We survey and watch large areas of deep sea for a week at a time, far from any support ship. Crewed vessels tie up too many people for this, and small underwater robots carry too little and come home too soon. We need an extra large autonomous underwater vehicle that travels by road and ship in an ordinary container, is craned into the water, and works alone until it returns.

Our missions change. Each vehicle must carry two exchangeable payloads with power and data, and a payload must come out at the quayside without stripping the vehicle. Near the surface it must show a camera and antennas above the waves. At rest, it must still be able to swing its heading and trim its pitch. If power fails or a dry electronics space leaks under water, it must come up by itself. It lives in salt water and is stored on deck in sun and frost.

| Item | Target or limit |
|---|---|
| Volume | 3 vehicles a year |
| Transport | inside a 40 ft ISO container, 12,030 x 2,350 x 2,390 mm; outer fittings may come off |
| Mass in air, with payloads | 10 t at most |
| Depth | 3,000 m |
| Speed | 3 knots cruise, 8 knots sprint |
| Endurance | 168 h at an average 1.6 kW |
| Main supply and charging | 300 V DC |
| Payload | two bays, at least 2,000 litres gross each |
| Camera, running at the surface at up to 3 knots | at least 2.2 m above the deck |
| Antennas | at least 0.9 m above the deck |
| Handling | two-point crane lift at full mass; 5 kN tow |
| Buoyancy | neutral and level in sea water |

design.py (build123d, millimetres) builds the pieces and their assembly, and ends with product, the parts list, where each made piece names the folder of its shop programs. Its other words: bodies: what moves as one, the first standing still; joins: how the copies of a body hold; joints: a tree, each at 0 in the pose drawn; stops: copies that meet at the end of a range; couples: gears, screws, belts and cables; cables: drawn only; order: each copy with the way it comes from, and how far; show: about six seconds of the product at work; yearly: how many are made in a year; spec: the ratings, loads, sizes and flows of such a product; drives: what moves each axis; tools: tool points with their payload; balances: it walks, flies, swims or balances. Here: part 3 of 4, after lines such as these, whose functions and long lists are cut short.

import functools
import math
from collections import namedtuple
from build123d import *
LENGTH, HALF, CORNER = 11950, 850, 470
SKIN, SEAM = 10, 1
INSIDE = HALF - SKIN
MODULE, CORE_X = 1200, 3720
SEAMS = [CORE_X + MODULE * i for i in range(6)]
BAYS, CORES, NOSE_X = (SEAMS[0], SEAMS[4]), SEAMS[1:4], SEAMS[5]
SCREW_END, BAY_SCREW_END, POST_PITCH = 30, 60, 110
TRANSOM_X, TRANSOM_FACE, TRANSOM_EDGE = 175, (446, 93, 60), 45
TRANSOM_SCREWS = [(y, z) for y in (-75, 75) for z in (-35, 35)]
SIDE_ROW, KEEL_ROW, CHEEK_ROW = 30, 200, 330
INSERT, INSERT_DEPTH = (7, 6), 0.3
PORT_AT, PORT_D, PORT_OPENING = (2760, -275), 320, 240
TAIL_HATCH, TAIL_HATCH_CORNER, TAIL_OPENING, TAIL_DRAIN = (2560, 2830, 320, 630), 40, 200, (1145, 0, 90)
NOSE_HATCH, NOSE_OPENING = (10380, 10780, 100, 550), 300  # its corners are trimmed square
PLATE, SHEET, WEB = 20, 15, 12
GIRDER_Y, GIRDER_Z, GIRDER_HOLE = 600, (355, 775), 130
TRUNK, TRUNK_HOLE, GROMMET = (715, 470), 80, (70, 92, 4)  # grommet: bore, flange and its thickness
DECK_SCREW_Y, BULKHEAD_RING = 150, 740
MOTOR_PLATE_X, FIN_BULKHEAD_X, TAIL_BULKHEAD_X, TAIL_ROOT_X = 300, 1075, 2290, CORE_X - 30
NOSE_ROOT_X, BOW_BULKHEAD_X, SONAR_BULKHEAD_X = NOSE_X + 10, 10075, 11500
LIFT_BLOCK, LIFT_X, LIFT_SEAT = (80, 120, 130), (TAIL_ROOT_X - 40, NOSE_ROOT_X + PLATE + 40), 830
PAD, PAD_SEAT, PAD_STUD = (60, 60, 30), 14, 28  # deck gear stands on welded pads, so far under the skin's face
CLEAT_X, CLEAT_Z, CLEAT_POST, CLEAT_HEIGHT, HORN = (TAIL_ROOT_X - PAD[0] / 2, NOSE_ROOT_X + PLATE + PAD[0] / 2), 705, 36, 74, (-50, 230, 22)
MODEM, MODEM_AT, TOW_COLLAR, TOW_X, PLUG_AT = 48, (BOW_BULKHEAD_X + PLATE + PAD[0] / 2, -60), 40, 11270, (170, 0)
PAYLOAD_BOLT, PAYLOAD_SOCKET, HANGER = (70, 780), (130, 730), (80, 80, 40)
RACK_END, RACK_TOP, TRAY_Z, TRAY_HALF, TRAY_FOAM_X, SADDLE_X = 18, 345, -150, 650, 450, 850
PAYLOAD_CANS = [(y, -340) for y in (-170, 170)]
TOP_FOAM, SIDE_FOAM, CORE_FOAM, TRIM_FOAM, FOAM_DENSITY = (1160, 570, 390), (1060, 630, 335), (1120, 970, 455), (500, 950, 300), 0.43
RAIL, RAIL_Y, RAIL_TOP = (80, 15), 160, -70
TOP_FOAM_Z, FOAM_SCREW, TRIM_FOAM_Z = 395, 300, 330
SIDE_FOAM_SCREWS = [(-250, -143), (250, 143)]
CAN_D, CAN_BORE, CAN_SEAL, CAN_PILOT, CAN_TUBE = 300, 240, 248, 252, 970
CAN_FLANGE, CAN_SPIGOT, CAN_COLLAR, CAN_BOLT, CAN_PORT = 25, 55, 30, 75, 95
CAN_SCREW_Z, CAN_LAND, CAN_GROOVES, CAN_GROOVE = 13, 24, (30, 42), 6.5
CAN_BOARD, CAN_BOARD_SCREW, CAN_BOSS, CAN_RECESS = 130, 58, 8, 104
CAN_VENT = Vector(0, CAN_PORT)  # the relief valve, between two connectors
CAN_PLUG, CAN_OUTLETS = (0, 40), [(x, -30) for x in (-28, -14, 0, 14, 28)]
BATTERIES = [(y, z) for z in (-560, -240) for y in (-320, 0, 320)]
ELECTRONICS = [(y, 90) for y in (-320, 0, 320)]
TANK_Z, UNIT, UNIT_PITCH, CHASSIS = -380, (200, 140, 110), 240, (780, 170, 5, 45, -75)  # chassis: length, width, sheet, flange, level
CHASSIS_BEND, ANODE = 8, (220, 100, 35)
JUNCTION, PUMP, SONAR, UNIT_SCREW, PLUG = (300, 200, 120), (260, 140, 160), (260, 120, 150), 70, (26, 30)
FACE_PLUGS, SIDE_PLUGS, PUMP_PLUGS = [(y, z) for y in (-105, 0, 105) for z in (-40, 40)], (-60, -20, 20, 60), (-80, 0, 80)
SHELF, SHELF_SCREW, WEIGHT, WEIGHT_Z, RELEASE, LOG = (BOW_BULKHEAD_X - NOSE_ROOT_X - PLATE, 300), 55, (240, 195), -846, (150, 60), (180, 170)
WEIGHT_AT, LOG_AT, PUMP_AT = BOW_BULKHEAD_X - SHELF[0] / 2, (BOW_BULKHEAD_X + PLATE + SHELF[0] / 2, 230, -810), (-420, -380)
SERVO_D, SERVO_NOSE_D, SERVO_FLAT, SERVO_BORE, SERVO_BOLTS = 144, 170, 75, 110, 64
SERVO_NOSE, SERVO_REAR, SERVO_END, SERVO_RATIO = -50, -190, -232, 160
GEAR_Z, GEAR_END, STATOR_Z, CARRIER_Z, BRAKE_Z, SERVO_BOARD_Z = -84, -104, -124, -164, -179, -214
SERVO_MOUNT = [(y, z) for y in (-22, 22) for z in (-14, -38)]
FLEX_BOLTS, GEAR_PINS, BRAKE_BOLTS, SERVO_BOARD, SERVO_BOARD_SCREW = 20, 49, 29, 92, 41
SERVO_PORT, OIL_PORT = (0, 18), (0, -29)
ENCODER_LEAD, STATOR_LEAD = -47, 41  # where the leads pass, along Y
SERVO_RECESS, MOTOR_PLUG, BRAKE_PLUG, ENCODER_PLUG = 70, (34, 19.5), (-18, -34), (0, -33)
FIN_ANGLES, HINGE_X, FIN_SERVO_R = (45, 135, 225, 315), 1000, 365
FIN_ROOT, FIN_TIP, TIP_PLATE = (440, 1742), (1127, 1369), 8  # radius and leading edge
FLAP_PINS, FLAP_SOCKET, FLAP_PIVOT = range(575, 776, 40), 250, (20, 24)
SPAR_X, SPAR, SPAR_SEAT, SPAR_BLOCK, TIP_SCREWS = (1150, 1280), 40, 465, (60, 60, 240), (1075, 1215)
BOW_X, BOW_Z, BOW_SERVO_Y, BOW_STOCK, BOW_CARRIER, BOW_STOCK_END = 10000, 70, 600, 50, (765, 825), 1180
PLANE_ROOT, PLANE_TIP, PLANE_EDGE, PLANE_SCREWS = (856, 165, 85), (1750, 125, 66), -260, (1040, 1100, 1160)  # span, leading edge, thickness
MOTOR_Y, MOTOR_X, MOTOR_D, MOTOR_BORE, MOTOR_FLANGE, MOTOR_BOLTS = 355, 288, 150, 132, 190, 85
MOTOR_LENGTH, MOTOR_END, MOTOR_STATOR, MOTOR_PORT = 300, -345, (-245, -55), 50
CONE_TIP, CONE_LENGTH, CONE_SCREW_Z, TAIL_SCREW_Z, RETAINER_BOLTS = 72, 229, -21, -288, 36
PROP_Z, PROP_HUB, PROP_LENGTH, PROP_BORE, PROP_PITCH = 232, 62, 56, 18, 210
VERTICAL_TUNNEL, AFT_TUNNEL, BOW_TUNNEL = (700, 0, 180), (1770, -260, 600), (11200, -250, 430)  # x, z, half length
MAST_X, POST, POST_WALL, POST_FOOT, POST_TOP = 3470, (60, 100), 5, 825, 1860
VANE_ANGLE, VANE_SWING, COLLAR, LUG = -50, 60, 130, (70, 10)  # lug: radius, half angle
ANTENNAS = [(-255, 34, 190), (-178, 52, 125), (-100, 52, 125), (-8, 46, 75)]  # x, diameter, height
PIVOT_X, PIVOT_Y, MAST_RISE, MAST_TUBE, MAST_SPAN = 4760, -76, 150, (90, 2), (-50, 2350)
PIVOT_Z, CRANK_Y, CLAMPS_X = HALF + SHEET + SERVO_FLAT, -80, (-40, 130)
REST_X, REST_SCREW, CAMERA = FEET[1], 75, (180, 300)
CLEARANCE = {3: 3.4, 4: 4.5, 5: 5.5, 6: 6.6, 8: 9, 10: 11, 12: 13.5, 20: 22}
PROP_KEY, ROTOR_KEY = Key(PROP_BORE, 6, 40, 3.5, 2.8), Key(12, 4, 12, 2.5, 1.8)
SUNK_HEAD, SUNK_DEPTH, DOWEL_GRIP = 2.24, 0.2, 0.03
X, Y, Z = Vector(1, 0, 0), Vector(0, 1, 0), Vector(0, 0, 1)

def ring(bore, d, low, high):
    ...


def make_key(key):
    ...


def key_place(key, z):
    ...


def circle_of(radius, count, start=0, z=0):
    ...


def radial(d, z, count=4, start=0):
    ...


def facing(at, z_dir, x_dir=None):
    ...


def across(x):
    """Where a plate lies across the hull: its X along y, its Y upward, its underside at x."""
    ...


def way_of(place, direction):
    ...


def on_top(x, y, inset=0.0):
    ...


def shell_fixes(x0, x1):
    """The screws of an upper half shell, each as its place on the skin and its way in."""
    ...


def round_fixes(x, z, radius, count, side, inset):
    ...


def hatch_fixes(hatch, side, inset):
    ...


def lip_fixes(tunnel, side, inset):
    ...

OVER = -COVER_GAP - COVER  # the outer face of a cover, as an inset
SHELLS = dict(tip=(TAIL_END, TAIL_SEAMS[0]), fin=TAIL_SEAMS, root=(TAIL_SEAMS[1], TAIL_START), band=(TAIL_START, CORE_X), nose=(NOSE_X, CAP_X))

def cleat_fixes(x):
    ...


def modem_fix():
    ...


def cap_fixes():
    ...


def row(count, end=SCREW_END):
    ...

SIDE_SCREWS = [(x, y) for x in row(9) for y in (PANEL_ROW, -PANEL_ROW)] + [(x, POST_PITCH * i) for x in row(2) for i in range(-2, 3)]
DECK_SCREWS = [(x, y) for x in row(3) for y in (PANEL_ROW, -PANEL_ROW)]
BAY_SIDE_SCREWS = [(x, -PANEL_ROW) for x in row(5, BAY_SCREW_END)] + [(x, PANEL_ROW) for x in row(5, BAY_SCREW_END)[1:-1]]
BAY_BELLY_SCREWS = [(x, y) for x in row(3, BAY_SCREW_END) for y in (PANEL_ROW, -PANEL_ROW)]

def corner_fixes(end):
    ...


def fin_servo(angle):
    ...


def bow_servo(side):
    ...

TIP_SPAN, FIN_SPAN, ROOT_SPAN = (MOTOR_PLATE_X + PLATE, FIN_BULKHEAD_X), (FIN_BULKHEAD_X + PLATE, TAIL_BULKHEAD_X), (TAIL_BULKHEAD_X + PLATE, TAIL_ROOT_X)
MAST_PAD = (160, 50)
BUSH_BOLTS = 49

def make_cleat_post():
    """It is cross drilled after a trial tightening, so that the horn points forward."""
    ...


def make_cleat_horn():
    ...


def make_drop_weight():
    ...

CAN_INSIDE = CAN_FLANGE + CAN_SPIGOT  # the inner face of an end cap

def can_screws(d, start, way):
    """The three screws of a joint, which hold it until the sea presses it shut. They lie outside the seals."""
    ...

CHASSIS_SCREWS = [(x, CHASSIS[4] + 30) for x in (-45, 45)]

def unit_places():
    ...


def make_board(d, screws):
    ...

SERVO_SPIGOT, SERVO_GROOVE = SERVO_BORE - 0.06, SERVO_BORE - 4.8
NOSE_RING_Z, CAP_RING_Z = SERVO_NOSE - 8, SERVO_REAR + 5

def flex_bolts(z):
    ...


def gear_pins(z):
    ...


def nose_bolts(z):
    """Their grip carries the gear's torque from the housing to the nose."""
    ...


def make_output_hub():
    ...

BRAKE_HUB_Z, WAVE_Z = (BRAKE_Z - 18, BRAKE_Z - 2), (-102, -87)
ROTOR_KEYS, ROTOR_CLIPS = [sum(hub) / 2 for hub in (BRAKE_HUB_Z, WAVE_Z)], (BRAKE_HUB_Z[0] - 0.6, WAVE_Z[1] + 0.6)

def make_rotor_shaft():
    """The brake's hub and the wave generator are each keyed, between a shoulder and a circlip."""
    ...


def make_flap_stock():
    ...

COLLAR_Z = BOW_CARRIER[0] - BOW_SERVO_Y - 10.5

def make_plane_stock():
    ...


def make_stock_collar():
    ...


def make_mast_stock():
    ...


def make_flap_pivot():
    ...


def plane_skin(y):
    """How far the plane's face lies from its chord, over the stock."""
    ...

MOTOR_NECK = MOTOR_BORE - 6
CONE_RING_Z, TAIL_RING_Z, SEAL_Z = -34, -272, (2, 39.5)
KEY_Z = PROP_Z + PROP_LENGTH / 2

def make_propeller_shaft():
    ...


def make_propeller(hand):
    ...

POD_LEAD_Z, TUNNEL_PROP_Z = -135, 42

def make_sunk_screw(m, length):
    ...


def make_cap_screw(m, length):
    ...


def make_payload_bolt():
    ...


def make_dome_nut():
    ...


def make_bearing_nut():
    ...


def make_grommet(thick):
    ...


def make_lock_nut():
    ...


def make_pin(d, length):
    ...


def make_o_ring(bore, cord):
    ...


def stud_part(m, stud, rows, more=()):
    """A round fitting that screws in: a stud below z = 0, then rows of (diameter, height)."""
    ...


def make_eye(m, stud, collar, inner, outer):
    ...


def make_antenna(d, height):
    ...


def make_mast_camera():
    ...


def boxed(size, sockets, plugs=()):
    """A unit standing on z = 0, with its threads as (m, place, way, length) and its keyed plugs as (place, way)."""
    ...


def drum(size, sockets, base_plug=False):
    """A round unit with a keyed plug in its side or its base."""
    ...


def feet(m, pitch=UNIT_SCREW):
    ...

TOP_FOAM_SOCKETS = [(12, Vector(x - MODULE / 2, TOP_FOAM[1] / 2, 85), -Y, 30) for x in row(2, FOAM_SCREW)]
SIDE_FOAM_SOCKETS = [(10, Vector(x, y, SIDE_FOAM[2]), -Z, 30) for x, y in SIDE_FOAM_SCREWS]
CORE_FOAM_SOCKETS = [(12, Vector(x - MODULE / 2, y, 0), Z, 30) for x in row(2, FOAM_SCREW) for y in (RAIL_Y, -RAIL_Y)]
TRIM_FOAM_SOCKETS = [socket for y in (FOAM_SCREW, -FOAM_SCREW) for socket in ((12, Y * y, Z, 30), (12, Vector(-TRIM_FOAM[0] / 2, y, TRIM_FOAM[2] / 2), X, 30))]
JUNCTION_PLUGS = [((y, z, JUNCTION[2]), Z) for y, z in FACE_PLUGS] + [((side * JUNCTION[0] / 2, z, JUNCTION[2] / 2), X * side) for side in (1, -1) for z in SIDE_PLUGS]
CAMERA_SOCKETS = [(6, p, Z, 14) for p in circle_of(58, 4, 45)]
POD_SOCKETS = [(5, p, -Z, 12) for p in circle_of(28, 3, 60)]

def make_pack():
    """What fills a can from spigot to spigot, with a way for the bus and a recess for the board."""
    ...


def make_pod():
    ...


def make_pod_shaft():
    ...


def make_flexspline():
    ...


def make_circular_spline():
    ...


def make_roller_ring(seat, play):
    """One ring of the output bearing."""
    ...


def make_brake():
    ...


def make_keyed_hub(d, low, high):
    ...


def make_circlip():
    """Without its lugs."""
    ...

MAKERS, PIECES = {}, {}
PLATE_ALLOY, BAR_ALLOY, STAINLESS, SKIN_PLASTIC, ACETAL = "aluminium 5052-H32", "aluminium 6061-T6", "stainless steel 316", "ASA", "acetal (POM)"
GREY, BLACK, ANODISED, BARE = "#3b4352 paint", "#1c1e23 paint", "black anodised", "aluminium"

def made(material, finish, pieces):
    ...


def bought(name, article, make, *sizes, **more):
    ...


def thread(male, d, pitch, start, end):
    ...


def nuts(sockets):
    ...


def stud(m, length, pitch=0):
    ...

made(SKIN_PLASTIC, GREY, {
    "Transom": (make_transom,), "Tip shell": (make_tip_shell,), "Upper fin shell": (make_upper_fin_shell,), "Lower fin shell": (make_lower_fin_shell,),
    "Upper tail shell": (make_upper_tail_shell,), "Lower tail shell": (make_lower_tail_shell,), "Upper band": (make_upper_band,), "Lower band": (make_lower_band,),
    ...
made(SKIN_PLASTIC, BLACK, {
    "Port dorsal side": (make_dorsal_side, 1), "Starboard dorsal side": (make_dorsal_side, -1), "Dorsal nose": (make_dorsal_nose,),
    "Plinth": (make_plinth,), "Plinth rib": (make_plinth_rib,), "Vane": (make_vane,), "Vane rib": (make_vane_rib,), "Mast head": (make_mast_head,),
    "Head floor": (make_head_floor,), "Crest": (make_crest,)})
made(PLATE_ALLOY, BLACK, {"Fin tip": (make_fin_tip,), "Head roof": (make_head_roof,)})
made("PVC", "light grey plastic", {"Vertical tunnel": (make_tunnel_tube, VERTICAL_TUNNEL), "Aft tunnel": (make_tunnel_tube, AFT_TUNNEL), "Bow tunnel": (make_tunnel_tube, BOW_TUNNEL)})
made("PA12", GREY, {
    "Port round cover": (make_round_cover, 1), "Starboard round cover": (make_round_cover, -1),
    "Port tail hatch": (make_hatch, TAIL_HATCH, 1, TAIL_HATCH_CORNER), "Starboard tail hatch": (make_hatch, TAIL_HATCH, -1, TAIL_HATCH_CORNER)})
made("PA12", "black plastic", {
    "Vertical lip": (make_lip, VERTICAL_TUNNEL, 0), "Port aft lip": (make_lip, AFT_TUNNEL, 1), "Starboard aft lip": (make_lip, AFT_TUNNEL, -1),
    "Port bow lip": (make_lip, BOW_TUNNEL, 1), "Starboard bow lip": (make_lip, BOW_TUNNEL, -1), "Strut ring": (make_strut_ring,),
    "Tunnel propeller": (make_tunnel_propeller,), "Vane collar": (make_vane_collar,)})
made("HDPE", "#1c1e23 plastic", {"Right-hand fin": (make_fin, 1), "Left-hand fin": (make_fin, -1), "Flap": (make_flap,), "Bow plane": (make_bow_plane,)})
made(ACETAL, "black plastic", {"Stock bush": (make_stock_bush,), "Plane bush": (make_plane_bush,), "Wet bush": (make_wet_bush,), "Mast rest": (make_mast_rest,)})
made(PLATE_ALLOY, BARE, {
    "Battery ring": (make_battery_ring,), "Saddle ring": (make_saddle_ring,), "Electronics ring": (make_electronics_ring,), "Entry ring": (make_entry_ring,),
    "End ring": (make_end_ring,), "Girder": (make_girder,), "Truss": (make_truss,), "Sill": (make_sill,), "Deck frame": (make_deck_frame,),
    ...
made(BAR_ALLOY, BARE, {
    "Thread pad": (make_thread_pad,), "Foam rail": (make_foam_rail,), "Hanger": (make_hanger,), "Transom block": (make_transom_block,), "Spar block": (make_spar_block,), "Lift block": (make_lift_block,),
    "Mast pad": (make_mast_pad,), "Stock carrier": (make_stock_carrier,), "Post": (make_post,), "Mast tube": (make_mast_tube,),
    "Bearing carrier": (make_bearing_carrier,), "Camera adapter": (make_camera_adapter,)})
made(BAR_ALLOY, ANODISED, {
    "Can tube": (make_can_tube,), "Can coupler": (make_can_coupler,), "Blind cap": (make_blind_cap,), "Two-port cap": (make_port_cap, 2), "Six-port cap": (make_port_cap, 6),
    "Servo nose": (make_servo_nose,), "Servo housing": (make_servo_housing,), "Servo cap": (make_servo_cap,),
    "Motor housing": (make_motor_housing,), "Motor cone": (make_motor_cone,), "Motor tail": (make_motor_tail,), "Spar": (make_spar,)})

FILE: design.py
made(STAINLESS, "stainless steel", {
    "Output hub": (make_output_hub,), "Rotor shaft": (make_rotor_shaft,), "Flap stock": (make_flap_stock,), "Plane stock": (make_plane_stock,), "Mast stock": (make_mast_stock,),
    "Stock collar": (make_stock_collar,), "Flap pivot": (make_flap_pivot,), "Propeller shaft": (make_propeller_shaft,), "Port propeller": (make_propeller, -1), "Starboard propeller": (make_propeller, 1),
    "Cleat post": (make_cleat_post,), "Cleat horn": (make_cleat_horn,)})
made("mild steel S235", "zinc steel", {"Drop weight": (make_drop_weight,)})
made("FR4", "green plastic", {"Monitor board": (make_board, CAN_BOARD, CAN_BOARD_SCREW), "Controller board": (make_board, CAN_BOARD, CAN_BOARD_SCREW), "Servo board": (make_board, SERVO_BOARD, SERVO_BOARD_SCREW)})

STEEL_LOOK = dict(finish="stainless steel", material=STAINLESS)
for name, size, sockets in (("Top foam", TOP_FOAM, TOP_FOAM_SOCKETS), ("Side foam", SIDE_FOAM, SIDE_FOAM_SOCKETS), ("Core foam", CORE_FOAM, CORE_FOAM_SOCKETS), ("Trim foam", TRIM_FOAM, TRIM_FOAM_SOCKETS)):
    bought(name, "syntactic buoyancy block {} x {} x {}, 3000 m, 430 kg/m3, with inserts".format(*size), boxed, size, sockets, finish="#e3c44a plastic", material="epoxy with glass microspheres",
           grams=round(math.prod(size) * FOAM_DENSITY / 1000), threads=nuts(sockets))
bought("Battery pack", "lithium-ion battery module 300 V 15 kWh with protection, thermistors, fuse, contactor and 24 V standby output", make_pack, finish="blue plastic", grams=72000)
bought("Payload electronics", "payload computer and recorder 24 V 60 W", make_pack, finish="grey plastic", grams=20000)
UNITS = {
    "power": {"Main contactor": ("contactor unit 300 V 150 A with fuse, precharge, fused charge input, fused hotel tap and insulation monitor", 3000), "Servo supply": ("DC-DC converter 300 V to 100 V 4 kW, fan cooled", 4000), "Hotel supply": ("DC-DC converter 300 V to 24 V 1 kW, fan cooled", 2500)},
    "drive": {"Port inverter": ("motor inverter 300 V 60 A, fan cooled", 3500), "Starboard inverter": ("motor inverter 300 V 60 A, fan cooled", 3500), "Tunnel inverter": ("three-channel motor inverter 300 V 3 x 12 A, fan cooled", 3500)},
    "control": {"Autonomy computer": ("rugged computer 24 V 90 W, fan cooled", 3000), "Inertial unit": ("fibre-optic inertial navigation unit 24 V 18 W", 4500), "Ethernet switch": ("Ethernet switch and CAN gateway 24 V 10 W", 1200)}}
# For each connector of a can, from port over the top: the unit that its lead ends on, and the lead's diameter. Then the connectors that the stop loop and the release's lead leave by.
LEADS = {"power": ([(0, 12), (2, 6), (1, 12), (1, 12), (0, 12), (0, 12)], (2, 3)), "drive": ([(2, 6), (0, 12), (1, 12), (1, 12), (2, 10), (2, 10)], ()), "control": ([(2, 6)] * 6, (2, 0))}
for units in UNITS.values():
    for name, (article, grams) in units.items():
        bought(name, article, boxed, UNIT, feet(6), [((0, 0, UNIT[2]), Z)], finish="aluminium", grams=grams, threads=nuts(feet(6)))
bought("Junction box", "oil-filled subsea junction box with depth gauge and wet connectors", boxed, JUNCTION, feet(10), JUNCTION_PLUGS, finish="black plastic", grams=9000, threads=nuts(feet(10)))
bought("Anode", "aluminium hull anode 220 x 100 x 35, bolt-on", boxed, ANODE, [(CLEARANCE[10], X * x, Z, ANODE[2]) for x in (UNIT_SCREW, -UNIT_SCREW)], finish="aluminium", grams=2000)
bought("Trim pump", "reversible trim pump with shut-off valves in a pressure housing, 100 V 300 W, 10 l/min", boxed, PUMP, feet(10), [((y, 0, PUMP[2]), Z) for y in PUMP_PLUGS], finish="stainless steel", grams=18000, threads=nuts(feet(10)))
bought("Forward sonar", "forward-looking multibeam sonar 24 V 35 W", boxed, SONAR, feet(10), [((SONAR[0] / 2, 0, SONAR[2] / 2), X)], finish="black plastic", grams=7000, threads=nuts(feet(10)))
bought("Doppler log", "Doppler velocity log 300 kHz 24 V 8 W", drum, LOG, feet(10, SHELF_SCREW), finish="blue plastic", grams=7500, threads=nuts(feet(10, SHELF_SCREW)))
bought("Weight release", "permanent holding magnet 4 kN with release coil, cell and pressure switch; under water it lets go when its 24 V stops", drum, RELEASE, feet(10, SHELF_SCREW), finish="stainless steel", grams=7000, threads=nuts(feet(10, SHELF_SCREW)))
bought("Payload camera", "electro-optical camera in a pressure housing, 24 V 20 W", drum, CAMERA, CAMERA_SOCKETS, True, finish="#9a9a96 paint", grams=4500, threads=nuts(CAMERA_SOCKETS))
bought("Mast camera", "subsea camera on a bracket, 24 V 4 W", make_mast_camera, finish="stainless steel", grams=700, threads=stud(12, SHEET))
bought("Beacon", "satellite and strobe recovery beacon with its own cells", stud_part, 12, SHEET, [(44, 130), (30, 70), (24, 115)], finish="#d9a070 plastic", grams=800, threads=stud(12, SHEET))
for name, article, (_, d, height) in zip(("Radio antenna", "Satellite antenna", "Wi-Fi antenna", "GNSS antenna"), ("UHF", "Iridium", "Wi-Fi", "GNSS"), ANTENNAS):
    bought(name, f"potted subsea {article} antenna", make_antenna, d, height, finish="#c9c2ae plastic", grams=300, threads=stud(12, SHEET))
bought("Acoustic modem", "acoustic modem transducer 24 V", stud_part, 20, PAD_STUD, [(MODEM, PAD_SEAT + 10), (40, 55)], finish="black rubber", grams=400, threads=stud(20, PAD_STUD))
bought("Isolation plug", "wet-mate socket 300 V 40 A for the charger, with the stop circuit's shorting plug", stud_part, 20, SHEET, [(36, SKIN + 12), (28, 30)], finish="red plastic", grams=150, threads=stud(20, SHEET, 1.5))
CONNECTOR, SERVO_CONNECTOR = 55, 36
bought("Connector", "keyed wet-mate bulkhead connector M24 x 1.5 with its plug, 600 V 100 A", stud_part, 24, 20, [(36, 14), (30, CONNECTOR - 14)], finish="black rubber", grams=300, threads=stud(24, 20, 1.5))
bought("Hose union", "hose union M24 x 1.5 with bonded seal, 400 bar", stud_part, 24, 20, [(36, 14), (20, CONNECTOR - 14)], grams=200, threads=stud(24, 20, 1.5), **STEEL_LOOK)
bought("Relief valve", "pressure relief valve and vacuum port M16 x 1.5 with bonded seal, opens at 0.7 bar, tight to 400 bar outside", stud_part, 16, 12, [(26, 8), (22, 14)], grams=90, threads=stud(16, 12, 1.5), **STEEL_LOOK)
bought("Servo connector", "keyed wet-mate bulkhead connector M16 x 1.5 with its plug, 8 pins 300 V 15 A", stud_part, 16, 12, [(26, 10), (22, SERVO_CONNECTOR - 10)], finish="black rubber", grams=120, threads=stud(16, 12, 1.5))
bought("Servo compensator", "spring diaphragm oil compensator and fill valve 50 ml, M10 x 1", stud_part, 10, 10, [(14, 6), (64, 24)], finish="aluminium", grams=150, threads=stud(10, 10, 1))
bought("Motor compensator", "spring diaphragm oil compensator 0.2 l, 0.5 bar, M24 x 1.5", stud_part, 24, 20, [(34, 8), (62, 80)], finish="aluminium", grams=450, threads=stud(24, 20, 1.5))
bought("Lifting eye", "stainless swivel lifting eye M36, 8 t", make_eye, 36, 70, (75, 45), 70, 130, grams=4200, threads=stud(36, 70), **STEEL_LOOK)
bought("Tow eye", "stainless swivel towing eye M20, 1.2 t", make_eye, 20, PAD_STUD, (TOW_COLLAR, PAD_SEAT + 30), 80, 112, grams=950, threads=stud(20, PAD_STUD), **STEEL_LOOK)
bought("Insert", "knurled stainless heat-set insert M5 x 6", ring, 5, INSERT[0] + 0.06, -INSERT[1], 0, grams=1, threads=nuts([(5, Z * 0, -Z, INSERT[1])]), **STEEL_LOOK)
bought("Payload bolt", "ISO4017 M20x90", make_payload_bolt, **STEEL_LOOK)
bought("Propeller nut", "self-locking domed nut M16, DIN 986", make_dome_nut, grams=36, threads=nuts([(16, Z * 0, Z, 16)]), **STEEL_LOOK)
bought("Tunnel propeller nut", "ISO7040 M12", make_lock_nut, **STEEL_LOOK)
bought("Propeller key", "parallel key DIN 6885 A 6 x 6 x 40", make_key, PROP_KEY, grams=11, **STEEL_LOOK)
bought("Rotor key", "parallel key DIN 6885 A 4 x 4 x 12", make_key, ROTOR_KEY, finish="steel", grams=1.4)
bought("Circlip", "circlip DIN 471 12 x 1", make_circlip, finish="blackened steel", grams=0.5)
bought("Bearing nut", "bearing lock nut KM5", make_bearing_nut, finish="steel", grams=28, threads=[thread(False, 25, 1.5, (0, 0, -10), (0, 0, -3))])
for name, thick in (("Grommet", PLATE), ("Long grommet", 2 * PLATE)):
    bought(name, f"split rubber grommet, bore {GROMMET[0]}, for a hole of {TRUNK_HOLE} in {thick} of plate", make_grommet, thick, finish="black rubber", material="rubber EPDM", grams=25 + 1.4 * thick)
for number, (bore, split_at, d, width) in {6002: (15, 20.4, 32, 9), 6204: (20, 28.6, 47, 14), 6205: (25, 33.6, 52, 15)}.items():
    bought(f"Bearing {number} inner ring", f"BEARING {number}", ring, bore, split_at, 0, width)
    bought(f"Bearing {number} outer ring", f"BEARING {number}", ring, split_at + 0.1, d, 0, width)
for name, bore, cord in (("Can", CAN_BORE, 5), ("Servo", SERVO_GROOVE, 3), ("Cone", MOTOR_BORE - 4.8, 3), ("Tail", MOTOR_NECK - 4.8, 3)):
    bought(f"{name} O-ring", f"ORING {bore:g}x{cord}", make_o_ring, bore, cord, material="rubber NBR")
MOTOR, SERVO_MOTOR, REDUCER = "frameless brushless motor 132 x 190, 300 V 10 kW, 50 Nm, with Hall sensors", "frameless brushless motor 85 x 26, 100 V, 2.6 Nm", "strain wave reducer component set, size 32, 160:1"
bought("Motor stator", MOTOR, ring, 80, MOTOR_BORE + 0.09, *MOTOR_STATOR, finish="copper", grams=10500)
bought("Motor rotor", MOTOR, ring, 30, 78.6, MOTOR_STATOR[0] + 5, MOTOR_STATOR[1], finish="steel", grams=5400)
bought("Shaft seal", "mechanical shaft seal 22 x 37 x 37.5, EN 12756", ring, 22.05, 37.04, *SEAL_Z, finish="stainless steel", grams=110)
bought("Servo stator", SERVO_MOTOR, ring, 53, 85.08, CARRIER_Z, STATOR_Z, finish="copper", grams=620)
bought("Servo rotor", SERVO_MOTOR, ring, 18, 52, CARRIER_Z + 6, STATOR_Z - 6, finish="steel", grams=260)
bought("Circular spline", REDUCER, make_circular_spline, finish="steel", grams=520)
bought("Flexspline", REDUCER, make_flexspline, finish="steel", grams=160)
bought("Wave generator", REDUCER, make_keyed_hub, 78.8, *WAVE_Z, finish="steel", grams=210)
bought("Roller bearing inner ring", "crossed roller bearing 50 x 80 x 13", make_roller_ring, 50, -0.03, finish="steel", grams=120)
bought("Roller bearing outer ring", "crossed roller bearing 50 x 80 x 13", make_roller_ring, 80, 0.03, finish="steel", grams=150)
bought("Rotary seal", "spring-loaded rotary seal 45 x 62 x 8", ring, 44.8, 62.2, -32, -24, finish="black rubber", material="rubber NBR", grams=25)
bought("Brake", "spring-applied brake 24 V 8 W, 2 Nm", make_brake, finish="steel", grams=380)
bought("Brake hub", "spring-applied brake 24 V 8 W, 2 Nm", make_keyed_hub, 25.8, *BRAKE_HUB_Z, finish="steel", grams=40)
bought("Encoder ring", "absolute magnetic ring encoder 19 bit", ring, 58.05, 68, -58, -51, finish="steel", grams=35)
bought("Encoder head", "absolute magnetic ring encoder 19 bit", ring, 69, 85.95, -58, -47, finish="green plastic", grams=20)
bought("Encoder magnet", "MAGNET 8x3", make_pin, 8, 3)
POD_MOTOR = "oil-filled brushless thruster motor 300 V 2 kW, 10 Nm"
bought("Pod motor", POD_MOTOR, make_pod, finish=ANODISED, grams=3400, threads=nuts(POD_SOCKETS))
bought("Pod shaft", POD_MOTOR, make_pod_shaft, finish="stainless steel", grams=240, threads=[thread(True, 12, 1.75, (0, 0, TUNNEL_PROP_Z + 27), (0, 0, TUNNEL_PROP_Z + 44))])


# Every screw, stud and plain nut goes in with thread locker, which also parts the stainless from the aluminium
def sunk(m, length):
    return bought(f"Countersunk screw M{m}x{length}", f"ISO10642 M{m}x{length}", make_sunk_screw, m, length, **STEEL_LOOK)


def cap(m, length):
    return bought(f"Cap screw M{m}x{length}", f"ISO4762 M{m}x{length}", make_cap_screw, m, length, **STEEL_LOOK)


def pin(d, length):
    return bought(f"Dowel {d}x{length}", f"ISO2338 {d}x{length}", make_pin, d, length, **STEEL_LOOK)


@functools.cache
def shape(name):
    return MAKERS[name]()


# ---------------------------------------------------------------- assembly
HULL, HERE, TRAVEL, SCREW_TRAVEL = Pos(0, 0, HALF), Location(), 300, 95
PLACES, BODIES, JOINS, JOINTS, COUPLES, DRIVES, CABLES = {}, {"frame": []}, [], [], [], [], []


def numbers(vector):
    return [round(v, 4) for v in vector]


class Stage:
    """One bench of the assembly: pieces are placed in its frame, and the steps are noted as they go in."""
    count = 0

    def __init__(self, at=HULL, body="frame"):
        self.at, self.body, self.steps = at, body, []

    def sub(self, place=HERE, body=None):
        return Stage(self.at * place, body or self.body)

    def copy(self, piece, place=HERE, body=None):
        PLACES.setdefault(piece, []).append(self.at * place)
        name = f"{piece}-{len(PLACES[piece])}"
        BODIES.setdefault(body or self.body, []).append(name)
        return name

    def step(self, names, way):
        """The way is a direction, a whole move, or a list of moves from the place outward."""
        if isinstance(way, list):
            route = {"path": [numbers(way_of(self.at, move)) for move in way]}
        else:
            route = {"from": numbers(way_of(self.at, way.normalized())), "travel": round(way.length) if way.length > 2 else TRAVEL}
        self.steps.append({"put": names, **(route if any("put" in step for step in self.steps) else {})})

    def put(self, piece, place=HERE, way=Z, body=None, **joins):
        name = self.copy(piece, place, body)
        self.step([name], way)
        for kind, others in joins.items():
            JOINS.extend([name, other, kind] for other in ([others] if isinstance(others, str) else others))
        return name

    def unit(self, way, *parts):
        """The fixed and the moving part of one bought unit, each as (piece, place, body)."""
        names = [self.copy(*part) for part in parts]
        self.step(names, way)
        return names

    def bearing(self, number, z, way, body):
        return self.unit(way, (f"Bearing {number} outer ring", Pos(0, 0, z), "frame"), (f"Bearing {number} inner ring", Pos(0, 0, z), body))

    def spring_in(self, piece, *places, body=None):
        # O-rings and circlips are stretched into their grooves, and split grommets folded into their holes: all stand as opened
        self.steps.append({"put": [self.copy(piece, place, body) for place in places], "in_place": "opened"})

    def screws(self, piece, fixes, place=HERE, singly=False, travel=SCREW_TRAVEL, approach=None):
        """Screws at (point, way in); those that come the same way go in one step, unless they must go in singly."""
        ways, drop = {}, SUNK_DEPTH * piece.startswith("Countersunk")
        for at, way in fixes:
            ways.setdefault(tuple(numbers(way_of(place, -way))), []).append(self.copy(piece, place * facing(Vector(at) + way * drop, -way)))
        for way, names in ways.items():
            for some in [[name] for name in names] if singly else [names]:
                self.step(some, [Vector(way) * travel, approach] if approach else Vector(way) * travel)

    def take(self, other, way):
        Stage.count += 1
        name = f"unit {Stage.count}"
        self.steps.append({"group": name, "steps": other.steps})
        self.step([f"@{name}"], way)

    def cable(self, d, *corners, finish="black rubber", moving=0):
        """A cable along straight runs, bent to 3.2 d at each corner. So many of its first points ride on the stage's body."""
        points = [(self.at * Pos(p)).position for p in corners]
        ways = [(b - a).normalized() for a, b in zip(points, points[1:])]
        route = [(points[0], ways[0])]
        for point, before, after in zip(points[1:], ways, ways[1:]):
            reach = 3.2 * d * math.tan(math.radians(before.get_angle(after)) / 2)
            route += [(point - before * reach, before), (point + after * reach, after)]
        route.append((points[-1], ways[-1]))
        CABLES.append({"d": d, "finish": finish, "through": [[self.body if i < moving else "frame", numbers(at), numbers(way)] for i, (at, way) in enumerate(route)]})

    def hinge(self, name, at=(0, 0, 0), axis=Z, **more):
        JOINTS.append({"name": name, "type": "hinge", "on": "frame", "moves": name, "at": numbers((self.at * Pos(at)).position), "axis": numbers(way_of(self.at, axis)), **more})


def join(kind, *pairs):
    JOINS.extend([a, b, kind] for a, b in pairs)


def along(way, points):
    return [(p, way) for p in points]

def servo(bench, joint, speed, span, axis=Z):
    """A servo actuator, with the joint that it drives."""
    rotor = f"{joint} rotor"
    front = bench.sub()
    nose = front.put("Servo nose")
    front.put("Stock bush", way=-Z, press=nose)
    front.put("Rotary seal", way=-Z, press=nose)
    outer, inner = front.unit(-Z, ("Roller bearing outer ring", HERE, "frame"), ("Roller bearing inner ring", HERE, joint))
    hub = front.put("Output hub", way=-Z, body=joint, press=inner)
    head, scale_ring = front.unit(-Z, ("Encoder head", HERE, "frame"), ("Encoder ring", HERE, joint))
    flexspline = front.put("Flexspline", way=-Z, body=joint)
    front.body = joint
    front.screws(cap(8, 16), along(Z, flex_bolts(-66)))
    front.body = "frame"
    front.spring_in("Servo O-ring", Pos(0, 0, NOSE_RING_Z))
    join("press", (outer, nose))
    join("glue", (head, nose), (scale_ring, hub))

    housing = bench.put("Servo housing")
    first = bench.bearing(6002, -120, -Z, rotor)
    stator = bench.put("Servo stator", way=-Z, press=housing)
    spindle = bench.sub(body=rotor)
    shaft = spindle.put("Rotor shaft")
    magnets = spindle.put("Servo rotor", way=-Z, press=shaft)
    bench.take(spindle, -Z)
    bench.put("Rotor key", key_place(ROTOR_KEY, ROTOR_KEYS[1]), [X * 5, Z * 100], rotor)
    wave = bench.put("Wave generator", body=rotor)
    bench.spring_in("Circlip", Pos(0, 0, ROTOR_CLIPS[1]), body=rotor)
    bench.put(pin(5, 16), Pos(GEAR_PINS, 0, CARRIER_Z - 8), -Z, press=housing)
    back = bench.sub()
    carrier = back.put("Bearing carrier")
    second = back.bearing(6002, BRAKE_Z + 3, Z, rotor)
    bench.take(back, -Z)
    bench.put("Rotor key", key_place(ROTOR_KEY, ROTOR_KEYS[0]), [X * 5, Z * -100], rotor)
    bench.unit(-Z, ("Brake", HERE, "frame"), ("Brake hub", HERE, rotor))
    bench.spring_in("Circlip", Pos(0, 0, ROTOR_CLIPS[0]), body=rotor)
    bench.screws(cap(4, 25), along(Z, circle_of(BRAKE_BOLTS, 2, 0, BRAKE_Z - 20)))
    bench.put("Encoder magnet", Pos(0, 0, -209), -Z, rotor, glue=shaft)
    join("press", (first[0], housing), (first[1], shaft), (second[0], carrier), (second[1], shaft))
    for p in gear_pins(GEAR_END - 8):
        bench.put(pin(5, 16), Pos(p), press=housing)
    bench.put("Circular spline")
    bench.take(front, Z)
    bench.screws(sunk(6, 65), along(-Z, nose_bolts(0)))

    lid = bench.sub()
    lid.put("Servo cap")
    lid.spring_in("Servo O-ring", Pos(0, 0, CAP_RING_Z))
    lid.screws("Servo connector", [((*SERVO_PORT, SERVO_END), Z)])
    lid.screws("Servo compensator", [((*OIL_PORT, SERVO_END), Z)])
    lid.put("Servo board", Pos(0, 0, SERVO_BOARD_Z))
    lid.screws(cap(3, 8), along(-Z, circle_of(SERVO_BOARD_SCREW, 3, 90, SERVO_BOARD_Z + 1.6)))
    bench.take(lid, -Z)
    bench.screws(sunk(6, 55), along(Z, circle_of(SERVO_BOLTS, 4, 45, SERVO_END)))

    board = SERVO_BOARD_Z + 1.6
    bench.cable(1.2, (*SERVO_PORT, SERVO_END + 12), (*SERVO_PORT, SERVO_BOARD_Z - 2), (0, 0, SERVO_BOARD_Z), finish="red plastic")
    bench.cable(3, (*MOTOR_PLUG, board), (*MOTOR_PLUG, board + 14), (20, 37, board + 19), (0, STATOR_LEAD, board + 24), (0, STATOR_LEAD, CARRIER_Z), finish="red plastic")
    bench.cable(2, (*BRAKE_PLUG, board), (*BRAKE_PLUG, board + 8), (-15, -28, BRAKE_Z - 20), finish="yellow plastic")
    bench.cable(1, (*ENCODER_PLUG, board), (*ENCODER_PLUG, board + 6), (0, ENCODER_LEAD, board + 18), (0, ENCODER_LEAD, -68.5), (0, -42, -65.5), (0, -42, -58), finish="white plastic")
    bench.hinge(joint, axis=axis, range=span)
    bench.hinge(rotor, axis=axis)
    COUPLES.append({"follows": rotor, "drive": joint, "ratio": -SERVO_RATIO, "between": [wave, flexspline], "unit": True})
    DRIVES.append({"joint": joint, "by": [stator, magnets], "rated": 200, "peak": 285, "speed": speed, "brake": True})
    return bench


def servo_plug(place):
    return (place * Pos(*SERVO_PORT, SERVO_END - SERVO_CONNECTOR)).position


def servo_screws(thick):
    return along(-X, [(SERVO_FLAT + thick, y, z) for y, z in SERVO_MOUNT])


def thruster(bench, joint):
    """An oil-filled direct-drive motor."""
    cone = bench.put("Motor cone")
    bench.put("Wet bush", press=cone)
    bench.put("Shaft seal", way=-Z, press=cone)
    spindle = bench.sub(SHAFT_TURN[joint], joint)
    shaft = spindle.put("Propeller shaft")
    for z in (-40, -25):
        outer, inner = spindle.bearing(6205, z, Z, joint)
        join("press", (inner, shaft), (outer, cone))
    spindle.put("Bearing nut")
    bench.take(spindle, -Z)
    bench.put("Bearing retainer", Pos(0, 0, -44), -Z)
    bench.screws(cap(5, 14), along(Z, circle_of(RETAINER_BOLTS, 3, 45, -44)))
    magnets = bench.put("Motor rotor", way=-Z, body=joint, press=shaft)
    join("press", (bench.bearing(6204, -276, -Z, joint)[1], shaft))
    bench.spring_in("Cone O-ring", Pos(0, 0, CONE_RING_Z))
    case = bench.sub()
    stator = case.put("Motor stator", press=case.put("Motor housing"))
    bench.take(case, Z * -350)
    bench.screws(sunk(6, 20), radial(MOTOR_D, CONE_SCREW_Z))
    lid = bench.sub()
    lid.put("Motor tail")
    lid.spring_in("Tail O-ring", Pos(0, 0, TAIL_RING_Z))
    lid.screws("Connector", along(Z, circle_of(MOTOR_PORT, 1, 45, MOTOR_END)))
    lid.screws("Motor compensator", [((0, 0, MOTOR_END), Z)])
    bench.take(lid, -Z)
    bench.screws(sunk(6, 20), radial(MOTOR_D, TAIL_SCREW_Z))
    port = circle_of(MOTOR_PORT, 1, 45)[0]
    bench.cable(12, port + Z * (MOTOR_END + 20), port + Z * MOTOR_STATOR[0], finish="red plastic")
    bench.hinge(joint)
    DRIVES.append({"joint": joint, "by": [stator, magnets], "rated": 50, "peak": 75, "speed": 1900 * 6})
    return bench


SHAFT_TURN = {"port propeller": Rot(0, 0, 0), "starboard propeller": Rot(0, 0, -20)}
MOTORS = {"port propeller": facing((MOTOR_X, MOTOR_Y, 0), -X, Y), "starboard propeller": facing((MOTOR_X, -MOTOR_Y, 0), -X, Y)}
TUNNELS = {"vertical thruster": Pos(VERTICAL_TUNNEL[0], 0, 0), **{name: facing((x, 0, z), Y, X) for name, (x, z, _) in (("aft thruster", AFT_TUNNEL), ("bow thruster", BOW_TUNNEL))}}
VANE_RANGE = [-VANE_SWING - VANE_ANGLE, VANE_SWING - VANE_ANGLE]
FLAPS = dict(zip(("upper port flap", "upper starboard flap", "lower starboard flap", "lower port flap"), FIN_ANGLES))
PLANES = {"port plane": 1, "starboard plane": -1}
MAST_SERVO = facing((PIVOT_X, PIVOT_Y, PIVOT_Z), -Y, -Z)


def tunnel(bench, joint, tube):
    struts = bench.put("Strut ring")
    motor = bench.unit(-Z, ("Pod motor", HERE, "frame"), ("Pod shaft", HERE, joint))
    bench.screws(cap(5, 14), along(-Z, [at + Z * 6 for _, at, _, _ in POD_SOCKETS]))
    bench.put("Tunnel propeller", Pos(0, 0, TUNNEL_PROP_Z), body=joint)
    bench.put("Tunnel propeller nut", Pos(0, 0, TUNNEL_PROP_Z + 28), body=joint)
    name = bench.put(tube, way=Z * 800, glue=struts)
    bench.hinge(joint)
    DRIVES.append({"joint": joint, "by": motor, "rated": 10, "peak": 15, "speed": 1800 * 6})
    return name


def can_length(sections):
    return 2 * CAN_FLANGE + sections * CAN_TUBE + (sections - 1) * CAN_COLLAR


def can(bench, sections=1, pack=None, units=(), leads=((), ()), board=None, ports=2, fitting="Connector"):
    """A pressure can, built up from its blind cap."""
    seals = lambda start, way: [Pos(0, 0, start + way * (z + CAN_GROOVE / 2)) for z in CAN_GROOVES]
    bench.put("Blind cap")
    bench.spring_in("Can O-ring", *seals(CAN_FLANGE, 1))
    if units:
        _, _, sheet, _, level = CHASSIS
        bench.put("Chassis", Pos(0, 0, CAN_INSIDE))
        bench.screws(cap(6, 14), along(-Z, [(x, y, CAN_INSIDE + sheet) for x, y in CHASSIS_SCREWS]))
        for name, z in zip(units, unit_places()):
            bench.put(name, facing((0, level, CAN_INSIDE + z), Y, Z), Y)
            bench.screws(cap(6, 14), along(Y, [(0, level - sheet, CAN_INSIDE + z + side * UNIT_SCREW) for side in (1, -1)]))
    starts = [CAN_FLANGE + i * (CAN_TUBE + CAN_COLLAR) for i in range(sections)]
    for i, start in enumerate(starts):
        if i:
            coupler = bench.sub(Pos(0, 0, start - CAN_COLLAR))
            coupler.put("Can coupler")
            coupler.spring_in("Can O-ring", *seals(0, -1), *seals(CAN_COLLAR, 1))
            bench.take(coupler, Z)
        bench.put("Can tube", Pos(0, 0, start), Z * CAN_TUBE)
        if pack:
            bench.put(pack, Pos(0, 0, start + CAN_SPIGOT), Z * CAN_TUBE)
    lid = bench.sub(Pos(0, 0, can_length(sections)) * Rot(180, 0, 0))
    lid.put("Two-port cap" if ports == 2 else "Six-port cap")
    lid.spring_in("Can O-ring", *seals(CAN_FLANGE, 1))
    lid.screws(fitting, along(Z, circle_of(CAN_PORT, ports)))
    lid.screws("Relief valve", [(CAN_VENT, Z)])
    if board:
        lid.put(board, Pos(0, 0, CAN_INSIDE + CAN_BOSS))
        lid.screws(cap(3, 8), along(-Z, circle_of(CAN_BOARD_SCREW, 3, 90, CAN_INSIDE + CAN_BOSS + 1.6)))
    bench.take(lid, Z)
    bench.screws(sunk(8, 35), [fix for start in starts for fix in can_screws(CAN_D, start, 1) + can_screws(CAN_D, start + CAN_TUBE, -1)])
    wire_can(bench, sections, pack, *leads, board, ports)
    return bench


def wire_can(bench, sections, pack, leads, stop_ports, board, ports):
    """The leads inside a can: from each connector and from the board to the pack or the units, from unit to unit and from pack to pack."""
    end, top = can_length(sections), CHASSIS[4] + UNIT[2] + PLUG[1]
    floor, lane, plugs = end - CAN_INSIDE - 40, top + 39, [CAN_INSIDE + z for z in unit_places()]
    mouths = circle_of(CAN_PORT, ports, 0, end - 20)
    for port in mouths if pack else ():
        bench.cable(10, port, shifted(port, z=floor), finish="red plastic")
    for port, x, (unit, d) in zip(mouths, (45, 15, -15, -45, -30, 30), leads):
        bench.cable(d, port, shifted(port, z=floor - 10), (x, lane, floor - 70), (x, lane, plugs[unit]), (x / 7, top, plugs[unit]), finish="red plastic")
    for aft, fore in zip(plugs, plugs[1:]) if leads else ():
        bench.cable(10, (0, top, aft + 8), (0, lane, aft + 8), (0, lane, fore - 8), (0, top, fore - 8), finish="red plastic")
    if board:
        start, face = floor + 30, floor if pack else plugs[2] + UNIT[0] / 2
        for x, y in [CAN_PLUG, *(CAN_OUTLETS if pack else CAN_OUTLETS[:2])]:
            bench.cable(3, (x, -y, start), (x, -y, face), finish="white plastic")
        for (x, y), i in zip(CAN_OUTLETS[2:4], stop_ports):  # the stop circuit leaves the can
            port = circle_of(CAN_PORT + 6, ports, 0, end - 20)[i]
            bench.cable(2, (x, -y, start), (x, -y, floor), shifted(port, z=floor), port, finish="red plastic")
    for i in range(1, sections):
        joint = CAN_FLANGE + i * (CAN_TUBE + CAN_COLLAR)
        bench.cable(16, (60, 0, joint - CAN_COLLAR - CAN_SPIGOT - 40), (60, 0, joint + CAN_SPIGOT), finish="red plastic")


def bolt_can(bench, at, way, screw, thick, comes=None, ports_along=Y, **contents):
    place = facing(at, way, ports_along)
    bench.take(can(bench.sub(place), **contents), comes or way * (can_length(contents.get("sections", 1)) + 100))
    bench.screws(screw, along(Z, circle_of(CAN_BOLT, 4, 45, -thick)), place)


def bolt_unit(bench, piece, at, way, comes, thick=PLATE, pitch=UNIT_SCREW, x_dir=Y):
    place = facing(at, way, x_dir)
    name = bench.put(piece, place, comes)
    bench.screws(cap(10, thick + 20), along(Z, [(x, 0, -thick) for x in (pitch, -pitch)]), place)
    return name


def bolt_anode(bench, x):
    place = facing((x, 0, TRIM_FOAM_Z), -X, Y)
    bench.put("Anode", place, [X * -20, Z * 700])
    bench.screws(cap(10, 50), along(-Z, [(x, 0, ANODE[2]) for x in (UNIT_SCREW, -UNIT_SCREW)]), place)


def bolt_foam(bench, x, way, run):
    """The block comes in through a tail girder's window, so far forward of its place."""
    place = Pos(x, 0, TRIM_FOAM_Z) * Rot(0, 0, 90 - 90 * way)
    bench.put("Trim foam", place * Pos(TRIM_FOAM[0] / 2, 0, -TRIM_FOAM[2] / 2), [X * run, Z * -130, Y * 1400])
    bench.screws(cap(12, 45), along(X, [(-PLATE, y, 0) for y in (FOAM_SCREW, -FOAM_SCREW)]), place)


ROLLS = {"deck": Rot(0, 0, 0), "starboard": Rot(90, 0, 0), "belly": Rot(180, 0, 0), "port": Rot(270, 0, 0)}
UPRIGHT, OVERTURNED, ENDWISE = ROLLS["starboard"], ROLLS["belly"], Pos(MODULE, 0, 0) * Rot(0, 0, 180)


def skin(bench, piece, place, screws):
    bench.put(piece, place * Pos(0, 0, INSIDE), way_of(place, Z))
    bench.screws(sunk(8, 25), along(-Z, [(x, y, HALF) for x, y in screws]), place)


def corner(bench, piece, place, end=SCREW_END):
    bench.put(piece, place, way_of(place, (Y + Z).normalized()))
    bench.screws(sunk(8, 25), corner_fixes(end), place)


def payload_socket(seam, side):
    """Under the sill, where a hand reaches it through the notch in the side panel."""
    return Vector(seam + MODULE - PAYLOAD_SOCKET[0], side * PAYLOAD_SOCKET[1], GIRDER_Z[0])


def build_core(hull_):
    girders = lambda seam: [Pos(seam, side * GIRDER_Y + WEB / 2, 0) * UPRIGHT for side in (1, -1)]
    rings = {SEAMS[1]: hull_.put("Battery ring", across(SEAMS[1] - PLATE / 2))}
    for seam, piece in zip(CORES, ("Saddle ring", "Electronics ring", "Entry ring")):
        members = [hull_.put("Girder", roll * place, X, weld=rings[seam]) for roll in (HERE, OVERTURNED) for place in girders(seam)]
        members += [hull_.put("Truss", ROLLS[face] * Pos(seam, 0, INSIDE - SHEET), X, weld=rings[seam]) for face in ("starboard", "belly", "port")]
        members += [hull_.put("Foam rail", Pos(0, y, RAIL_TOP - RAIL[1] / 2) * across(seam + PLATE / 2), X, weld=rings[seam]) for y in (RAIL_Y, -RAIL_Y) if seam in CORES[:2]]
        rings[seam + MODULE] = hull_.put(piece, across(seam + MODULE - PLATE / 2), X, weld=members)
    for seam, way, inner, place in ((BAYS[0], -X, SEAMS[1], across(CORE_X - PLATE / 2)), (BAYS[1], X, SEAMS[4], facing((NOSE_X + PLATE / 2, 0, 0), -X, -Y))):
        members = []
        for girder, turn in zip(girders(seam), (HERE, ENDWISE)):
            at = Pos(seam, 0, GIRDER_Z[0]) * turn
            members.append(hull_.put("Girder", girder, way, weld=rings[inner]))
            members.append(hull_.put("Sill", at, way, weld=[rings[inner], members[-1]]))
            for x in row(2, PAYLOAD_BOLT[0]):
                hull_.put("Thread pad", at * Pos(x, PAYLOAD_BOLT[1], PLATE), weld=members[-1])
        hull_.put("End ring", place, way, weld=members)
    hull_.screws("Connector", along(Z, [payload_socket(seam, side) for seam in BAYS for side in (1, -1)]))
    for seam in CORES:
        for face in ("starboard", "port"):
            place = ROLLS[face] * Pos(seam + MODULE / 2, 0, 0)
            hull_.put("Side foam", place * Pos(0, 0, INSIDE - SHEET - SIDE_FOAM[2]), [way_of(place, Z * -250), Z * 1300])
            hull_.screws(sunk(10, 40), along(-Z, [(x, y, INSIDE) for x, y in SIDE_FOAM_SCREWS]), place)
    for (y, z), (kind, units) in zip(ELECTRONICS, UNITS.items()):
        bolt_can(hull_, (SEAMS[3] + PLATE / 2, y, z), X, sunk(12, 40), PLATE, units=list(units), leads=LEADS[kind], board="Monitor board" if kind == "drive" else "Controller board", ports=6)
    for seam in CORES[:2]:
        place = Pos(seam + MODULE / 2, 0, RAIL_TOP)
        hull_.put("Core foam", place, Z * 1000)
        for _, at, _, _ in CORE_FOAM_SOCKETS:  # up through the windows of the belly's truss
            hull_.put(cap(12, 40), place * facing(at - Z * RAIL[1], -Z), [Z * -200, Y * (math.copysign(RAIL_Y, at.X) - at.Y) - Z * 100, Z * -700])
    for y, z in BATTERIES:
        bolt_can(hull_, (SEAMS[1] + PLATE / 2, y, z), X, sunk(12, 40), PLATE, sections=3, pack="Battery pack", board="Monitor board")


def build_deck(hull_):
    for seam in SEAMS[:5]:
        for turn in (HERE, ENDWISE):
            place = Pos(seam, 0, TOP_FOAM_Z) * turn
            hull_.put("Top foam", place * Pos(MODULE / 2, GIRDER_Y - WEB / 2 - TOP_FOAM[1] / 2, 0), Z * 500)
            hull_.screws(cap(12, 35), along(-Y, [(x, GIRDER_Y + WEB / 2, 85) for x in row(2, FOAM_SCREW)]), place)
    hull_.put("Deck frame", Pos(0, 0, INSIDE - SHEET))
    hull_.screws(sunk(8, 30), along(-Z, [(x, y, INSIDE) for x in SEAMS[1:5] for y in (DECK_SCREW_Y, -DECK_SCREW_Y)]))


def weld_span(bench, bulkhead, way, side, keels=(), side_row=SIDE_ROW, keel_rows=(KEEL_ROW, -KEEL_ROW)):
    places = [(side, roll * Pos(0, 0, z - PLATE / 2)) for roll in (HERE, OVERTURNED) for z in (side_row, -side_row)]
    places += [(keel, roll * Pos(0, y + PLATE / 2, 0) * UPRIGHT) for keel, roll in zip(keels, (HERE, OVERTURNED)) for y in keel_rows]
    return [bench.put(piece, place, way, weld=bulkhead) for piece, place in places]


def weld_girders(bench, bulkhead, way, piece):
    return [bench.put(piece, Pos(0, side * GIRDER_Y + WEB / 2, 0) * UPRIGHT, way, weld=bulkhead) for side in (1, -1)]


def lift_block(bench, bulkhead, x, way):
    bench.put("Lift block", Pos(x, 0, LIFT_SEAT - LIFT_BLOCK[2]), way, weld=bulkhead)


def on_pad(at, way):
    """The place of what stands on a pad, under that point of the skin."""
    return facing(at + way * PAD_SEAT, -way, X - way * way.X)


def weld_pads(bench, member, fixes):
    for at, way in fixes:
        bench.put("Thread pad", on_pad(at, way) * Pos(0, 0, -PAD[2]), -way, weld=member)


def build_tail(bench):
    root = bench.put("Tail root bulkhead", across(TAIL_ROOT_X))
    lift_block(bench, root, LIFT_X[0], -X)
    weld_pads(bench, root, cleat_fixes(CLEAT_X[0]))
    members = weld_span(bench, root, -X, "Tail side stringer", ["Tail keel stringer"] * 2) + weld_girders(bench, root, -X, "Tail girder")
    bench.put("Mast pad", facing((MAST_X, KEEL_ROW - PLATE / 2, POST_FOOT - MAST_PAD[1] / 2), -Y, X), weld=members[4:6])
    middle = bench.put("Tail bulkhead", across(TAIL_BULKHEAD_X), -X, weld=members)
    members = weld_span(bench, middle, -X, "Fin side stringer", ["Fin keel stringer"] * 2)
    aft = bench.put("Fin bulkhead", across(FIN_BULKHEAD_X), -X, weld=members)
    for angle in FIN_ANGLES:
        foot = bench.sub(Rot(angle, 0, 0))
        carrier = foot.put("Spar block", facing((FIN_SPAN[0], SPAR_SEAT - SPAR_BLOCK[0] / 2, 0), X, Y), weld=aft)
        for x in SPAR_X:
            foot.put("Thread pad", facing((x, SPAR_SEAT - SPAR_BLOCK[0] - PAD[2], 0), Y, X), -Y, weld=carrier)
        bench.take(foot, Y.rotate(Axis.X, angle))
    members = weld_span(bench, aft, -X, "Tip stringer")
    bench.put("Transom block", across(TRANSOM_X + SKIN), -X, weld=bench.put("Motor plate", across(MOTOR_PLATE_X), -X, weld=members))
    for joint, angle in FLAPS.items():
        bench.take(servo(bench.sub(fin_servo(angle)), joint, 20, [-30, 30]), Y.rotate(Axis.X, angle))
        bench.screws(cap(10, 35), servo_screws(PLATE), fin_servo(angle), singly=True, travel=TRAVEL)
    for joint, place in MOTORS.items():
        bench.take(thruster(bench.sub(place), joint), X * -500)
        bench.screws(cap(8, 30), along(-Z, circle_of(MOTOR_BOLTS, 4, 45)), place)
    bolt_unit(bench, "Junction box", (TAIL_BULKHEAD_X, 0, 0), -X, Z * -800)
    bolt_can(bench, (TAIL_ROOT_X, 0, TANK_Z), -X, cap(12, 40), PLATE, Z * -650, Z, fitting="Hose union")
    bolt_anode(bench, TAIL_BULKHEAD_X)
    bolt_foam(bench, TAIL_ROOT_X, -1, -740)
    bolt_foam(bench, TAIL_BULKHEAD_X + PLATE, 1, 140)
    return bench


def build_nose(bench):
    root = bench.put("Nose root bulkhead", across(NOSE_ROOT_X))
    lift_block(bench, root, LIFT_X[1], X)
    weld_pads(bench, root, cleat_fixes(CLEAT_X[1]))
    shelf_z = WEIGHT_Z + WEIGHT[1] + RELEASE[1]
    members = weld_span(bench, root, X, "Cheek stringer", side_row=CHEEK_ROW) + [bench.put("Shelf", Pos(WEIGHT_AT, 0, shelf_z), X, weld=root)]
    members += weld_girders(bench, root, X, "Nose girder")
    middle = bench.put("Bow bulkhead", across(BOW_BULKHEAD_X), X, weld=members)
    for side in (1, -1):
        bench.put("Stock carrier", bow_servo(side) * Pos(0, 0, BOW_CARRIER[0] - BOW_SERVO_Y), Y * side, weld=middle)
    bench.put("Shelf", Pos(LOG_AT) * Pos(0, 0, LOG[1]), X, weld=middle)
    members = weld_span(bench, middle, X, "Nose side stringer", ("Nose crown stringer", "Nose keel stringer"), keel_rows=(0,))
    bench.put("Sonar bulkhead", across(SONAR_BULKHEAD_X), X, weld=members)
    weld_pads(bench, middle, [modem_fix()])
    weld_pads(bench, members[-2], [on_top(TOW_X, 0)])
    release = bolt_unit(bench, "Weight release", (WEIGHT_AT, 0, shelf_z), -Z, -Z, SHEET, SHELF_SCREW, X)
    bench.put("Drop weight", Pos(WEIGHT_AT, 0, WEIGHT_Z), -Z, magnet=release)
    bolt_unit(bench, "Doppler log", Vector(LOG_AT) + Z * LOG[1], -Z, -Z, SHEET, SHELF_SCREW, X)
    bolt_unit(bench, "Junction box", (BOW_BULKHEAD_X + PLATE, 0, 0), X, [X * 60, Z * 300, Y * 1200])
    bolt_can(bench, (NOSE_ROOT_X + PLATE, 0, TANK_Z), X, cap(12, 40), PLATE, [X * 400, Y * -1200], Z, fitting="Hose union")
    bolt_unit(bench, "Trim pump", (BOW_BULKHEAD_X + PLATE, *PUMP_AT), X, Y * -600)
    bolt_unit(bench, "Forward sonar", (SONAR_BULKHEAD_X + PLATE, 0, 0), X, X)
    bolt_anode(bench, BOW_BULKHEAD_X)
    for joint, side in PLANES.items():
        bench.take(servo(bench.sub(bow_servo(side)), joint, 20, [0, 115], Z * side), [Y * side * -20, Z * 900])
        bench.screws(cap(10, 35), servo_screws(PLATE), bow_servo(side))
    return bench


def build_rack(bench):
    back = bench.put("Rack back", across(RACK_END))
    members = [bench.put("Rack side", turn * UPRIGHT * Pos(0, 0, INSIDE - SHEET), X, weld=back) for turn in (HERE, ENDWISE)]
    members += [bench.put("Rack keel", OVERTURNED * Pos(0, 0, INSIDE - SHEET), X, weld=back), bench.put("Tray", Pos(0, 0, TRAY_Z), X, weld=back)]
    bench.put("Can saddle", across(SADDLE_X), X, weld=members[-1])
    front = bench.put("Rack front", across(MODULE - RACK_END - WEB), X, weld=members)
    for turn, end in ((HERE, back), (ENDWISE, front)):
        for side in (1, -1):
            bench.put("Hanger", turn * Pos(RACK_END + WEB + HANGER[0] / 2, side * PAYLOAD_BOLT[1], GIRDER_Z[0] - HANGER[2]), weld=end)
    bench.put("Trim foam", Pos(TRAY_FOAM_X, 0, TRAY_Z + WEB))
    bench.screws(cap(12, 35), along(Z, [(TRAY_FOAM_X, y, TRAY_Z) for y in (FOAM_SCREW, -FOAM_SCREW)]))
    for y, z in PAYLOAD_CANS:
        bolt_can(bench, (RACK_END + WEB, y, z), X, sunk(12, 30), WEB, pack="Payload electronics", board="Monitor board")
    return bench


def screw_cover(bench, fixes, place=HERE):
    bench.screws(sunk(5, 14 if fixes[0][0].X < NOSE_X else 10), fixes, place)


def build_skin(hull_):
    shells = {}
    for span, upper, lower in (("band", "Upper band", "Lower band"), ("root", "Upper tail shell", "Lower tail shell"), ("fin", "Upper fin shell", "Lower fin shell"),
                               ("tip", "Tip shell", "Tip shell"), ("nose", "Upper nose shell", "Lower nose shell")):
        for piece, roll in ((upper, HERE), (lower, OVERTURNED)):
            shells[piece] = hull_.put(piece, roll, way_of(roll, Z * 900))
            hull_.screws(sunk(8, 25), shell_fixes(*SHELLS[span]), roll)
    for side in (1, -1):
        for piece, fixes in (("Upper nose shell", hatch_fixes(NOSE_HATCH, side, OVER)), ("Lower nose shell", lip_fixes(BOW_TUNNEL, side, OVER))):
            for at, way in fixes:
                hull_.put("Insert", facing(at + way * (INSERT_DEPTH - OVER), -way), -way * SCREW_TRAVEL, press=shells[piece])
    hull_.put("Nose cap", way=X)
    hull_.screws(sunk(8, 25), cap_fixes())
    hull_.put("Transom", way=-X)
    hull_.screws(sunk(8, 25), along(X, [(TRANSOM_X, y, z) for y, z in TRANSOM_SCREWS]))
    for seam in SEAMS[:5]:
        at = Pos(seam, 0, 0)
        skin(hull_, {BAYS[0]: "Mast deck panel", BAYS[1]: "Fore deck panel"}.get(seam, "Deck panel"), at, DECK_SCREWS)
        for turn in (HERE, ENDWISE):
            corner(hull_, "Corner panel", at * turn)
            skin(hull_, "Bay side panel" if seam in BAYS else "Side panel", at * turn * UPRIGHT, BAY_SIDE_SCREWS if seam in BAYS else SIDE_SCREWS)
            corner(hull_, "Bay corner panel" if seam in BAYS else "Corner panel", at * OVERTURNED * turn, BAY_SCREW_END if seam in BAYS else SCREW_END)
        skin(hull_, "Bay belly panel" if seam in BAYS else "Belly panel", at * OVERTURNED, BAY_BELLY_SCREWS if seam in BAYS else DECK_SCREWS)
    for name, side in (("Port", 1), ("Starboard", -1)):
        for piece, fixes in (("round cover", round_fixes(*PORT_AT, PORT_D / 2 - 16, 8, side, OVER)), ("tail hatch", hatch_fixes(TAIL_HATCH, side, OVER)), ("nose hatch", hatch_fixes(NOSE_HATCH, side, OVER))):
            hull_.put(f"{name} {piece}", way=Y * side)
            screw_cover(hull_, fixes)
    for joint, tube, size, lips in (("vertical thruster", "Vertical tunnel", VERTICAL_TUNNEL, [("Vertical lip", 0, HERE), ("Vertical lip", 0, OVERTURNED)]),
                                    ("aft thruster", "Aft tunnel", AFT_TUNNEL, [("Port aft lip", 1, HERE), ("Starboard aft lip", -1, HERE)]),
                                    ("bow thruster", "Bow tunnel", BOW_TUNNEL, [("Port bow lip", 1, HERE), ("Starboard bow lip", -1, HERE)])):
        bench = hull_.sub(TUNNELS[joint])
        name = tunnel(bench, joint, tube)
        for last, (piece, side, roll) in enumerate(lips):
            out = way_of(roll, Y * side if side else Z)
            if last:  # only this lip is glued: the tube and its thruster draw out with it
                hull_.take(bench, out * (2 * size[2] + 300))
            hull_.put(piece, roll, out, glue=[name] * last)
            screw_cover(hull_, lip_fixes(size, side, OVER), roll)


def build_surfaces(hull_):
    for joint, angle in FLAPS.items():
        roll = Rot(angle, 0, 0)
        out, bench = way_of(roll, Y), hull_.sub(roll, joint)
        stock = bench.put("Flap stock", fin_servo(0))
        bench.put("Flap", Pos(HINGE_X, 0, 0), Y)
        for y in FLAP_PINS:
            bench.put(pin(8, 50), facing((HINGE_X - 25, y, 0), X), X, press=stock)
        hull_.take(bench, out)
        hull_.screws("Spar", along(-Y, [(x, SPAR_SEAT, 0) for x in SPAR_X]), roll)
        hull_.put("Right-hand fin" if angle % 180 == FIN_ANGLES[0] else "Left-hand fin", roll, out * 700)
        bench = hull_.sub(roll * facing((0, FIN_TIP[0], 0), Y, X))
        bench.put("Fin tip")
        bench.put("Flap pivot", Pos(HINGE_X, 0, 0), -Z)
        bench.screws(sunk(8, 20), [((HINGE_X, 0, TIP_PLATE), -Z)])
        hull_.take(bench, out)
        hull_.screws(sunk(8, 30), along(-Y, [(x, FIN_TIP[0] + TIP_PLATE, 0) for x in SPAR_X + TIP_SCREWS]), roll)
    for joint, side in PLANES.items():
        place, blade_at = bow_servo(side), facing((BOW_X, 0, BOW_Z), X * -side, Z)
        bench = hull_.sub(place, joint)
        stock = bench.put("Plane stock")
        bench.put("Stock collar", Pos(0, 0, COLLAR_Z), -Z)
        bench.put(pin(8, 65), facing((0, -32.5, COLLAR_Z), Y), Y, press=stock)
        hull_.take(bench, Y * side)
        place *= Pos(0, 0, BOW_CARRIER[1] - BOW_SERVO_Y)
        hull_.put("Plane bush", place, Y * side)
        hull_.screws(sunk(6, 35), along(-Z, circle_of(BUSH_BOLTS, 4, 45, 24)), place)
        hull_.body = joint
        hull_.put("Bow plane", blade_at, Y * side * 600)
        hull_.screws(sunk(12, 35), along(-Z, [(0, y, plane_skin(y)) for y in PLANE_SCREWS]), blade_at)
        hull_.body = "frame"
    for joint, place in MOTORS.items():
        place *= SHAFT_TURN[joint]
        hull_.put("Propeller key", place * key_place(PROP_KEY, KEY_Z), way_of(place, X), joint)
        hull_.put(joint.capitalize(), place * Pos(0, 0, KEY_Z), -X, joint)
        hull_.put("Propeller nut", place * Pos(0, 0, PROP_Z + PROP_LENGTH), -X, joint)
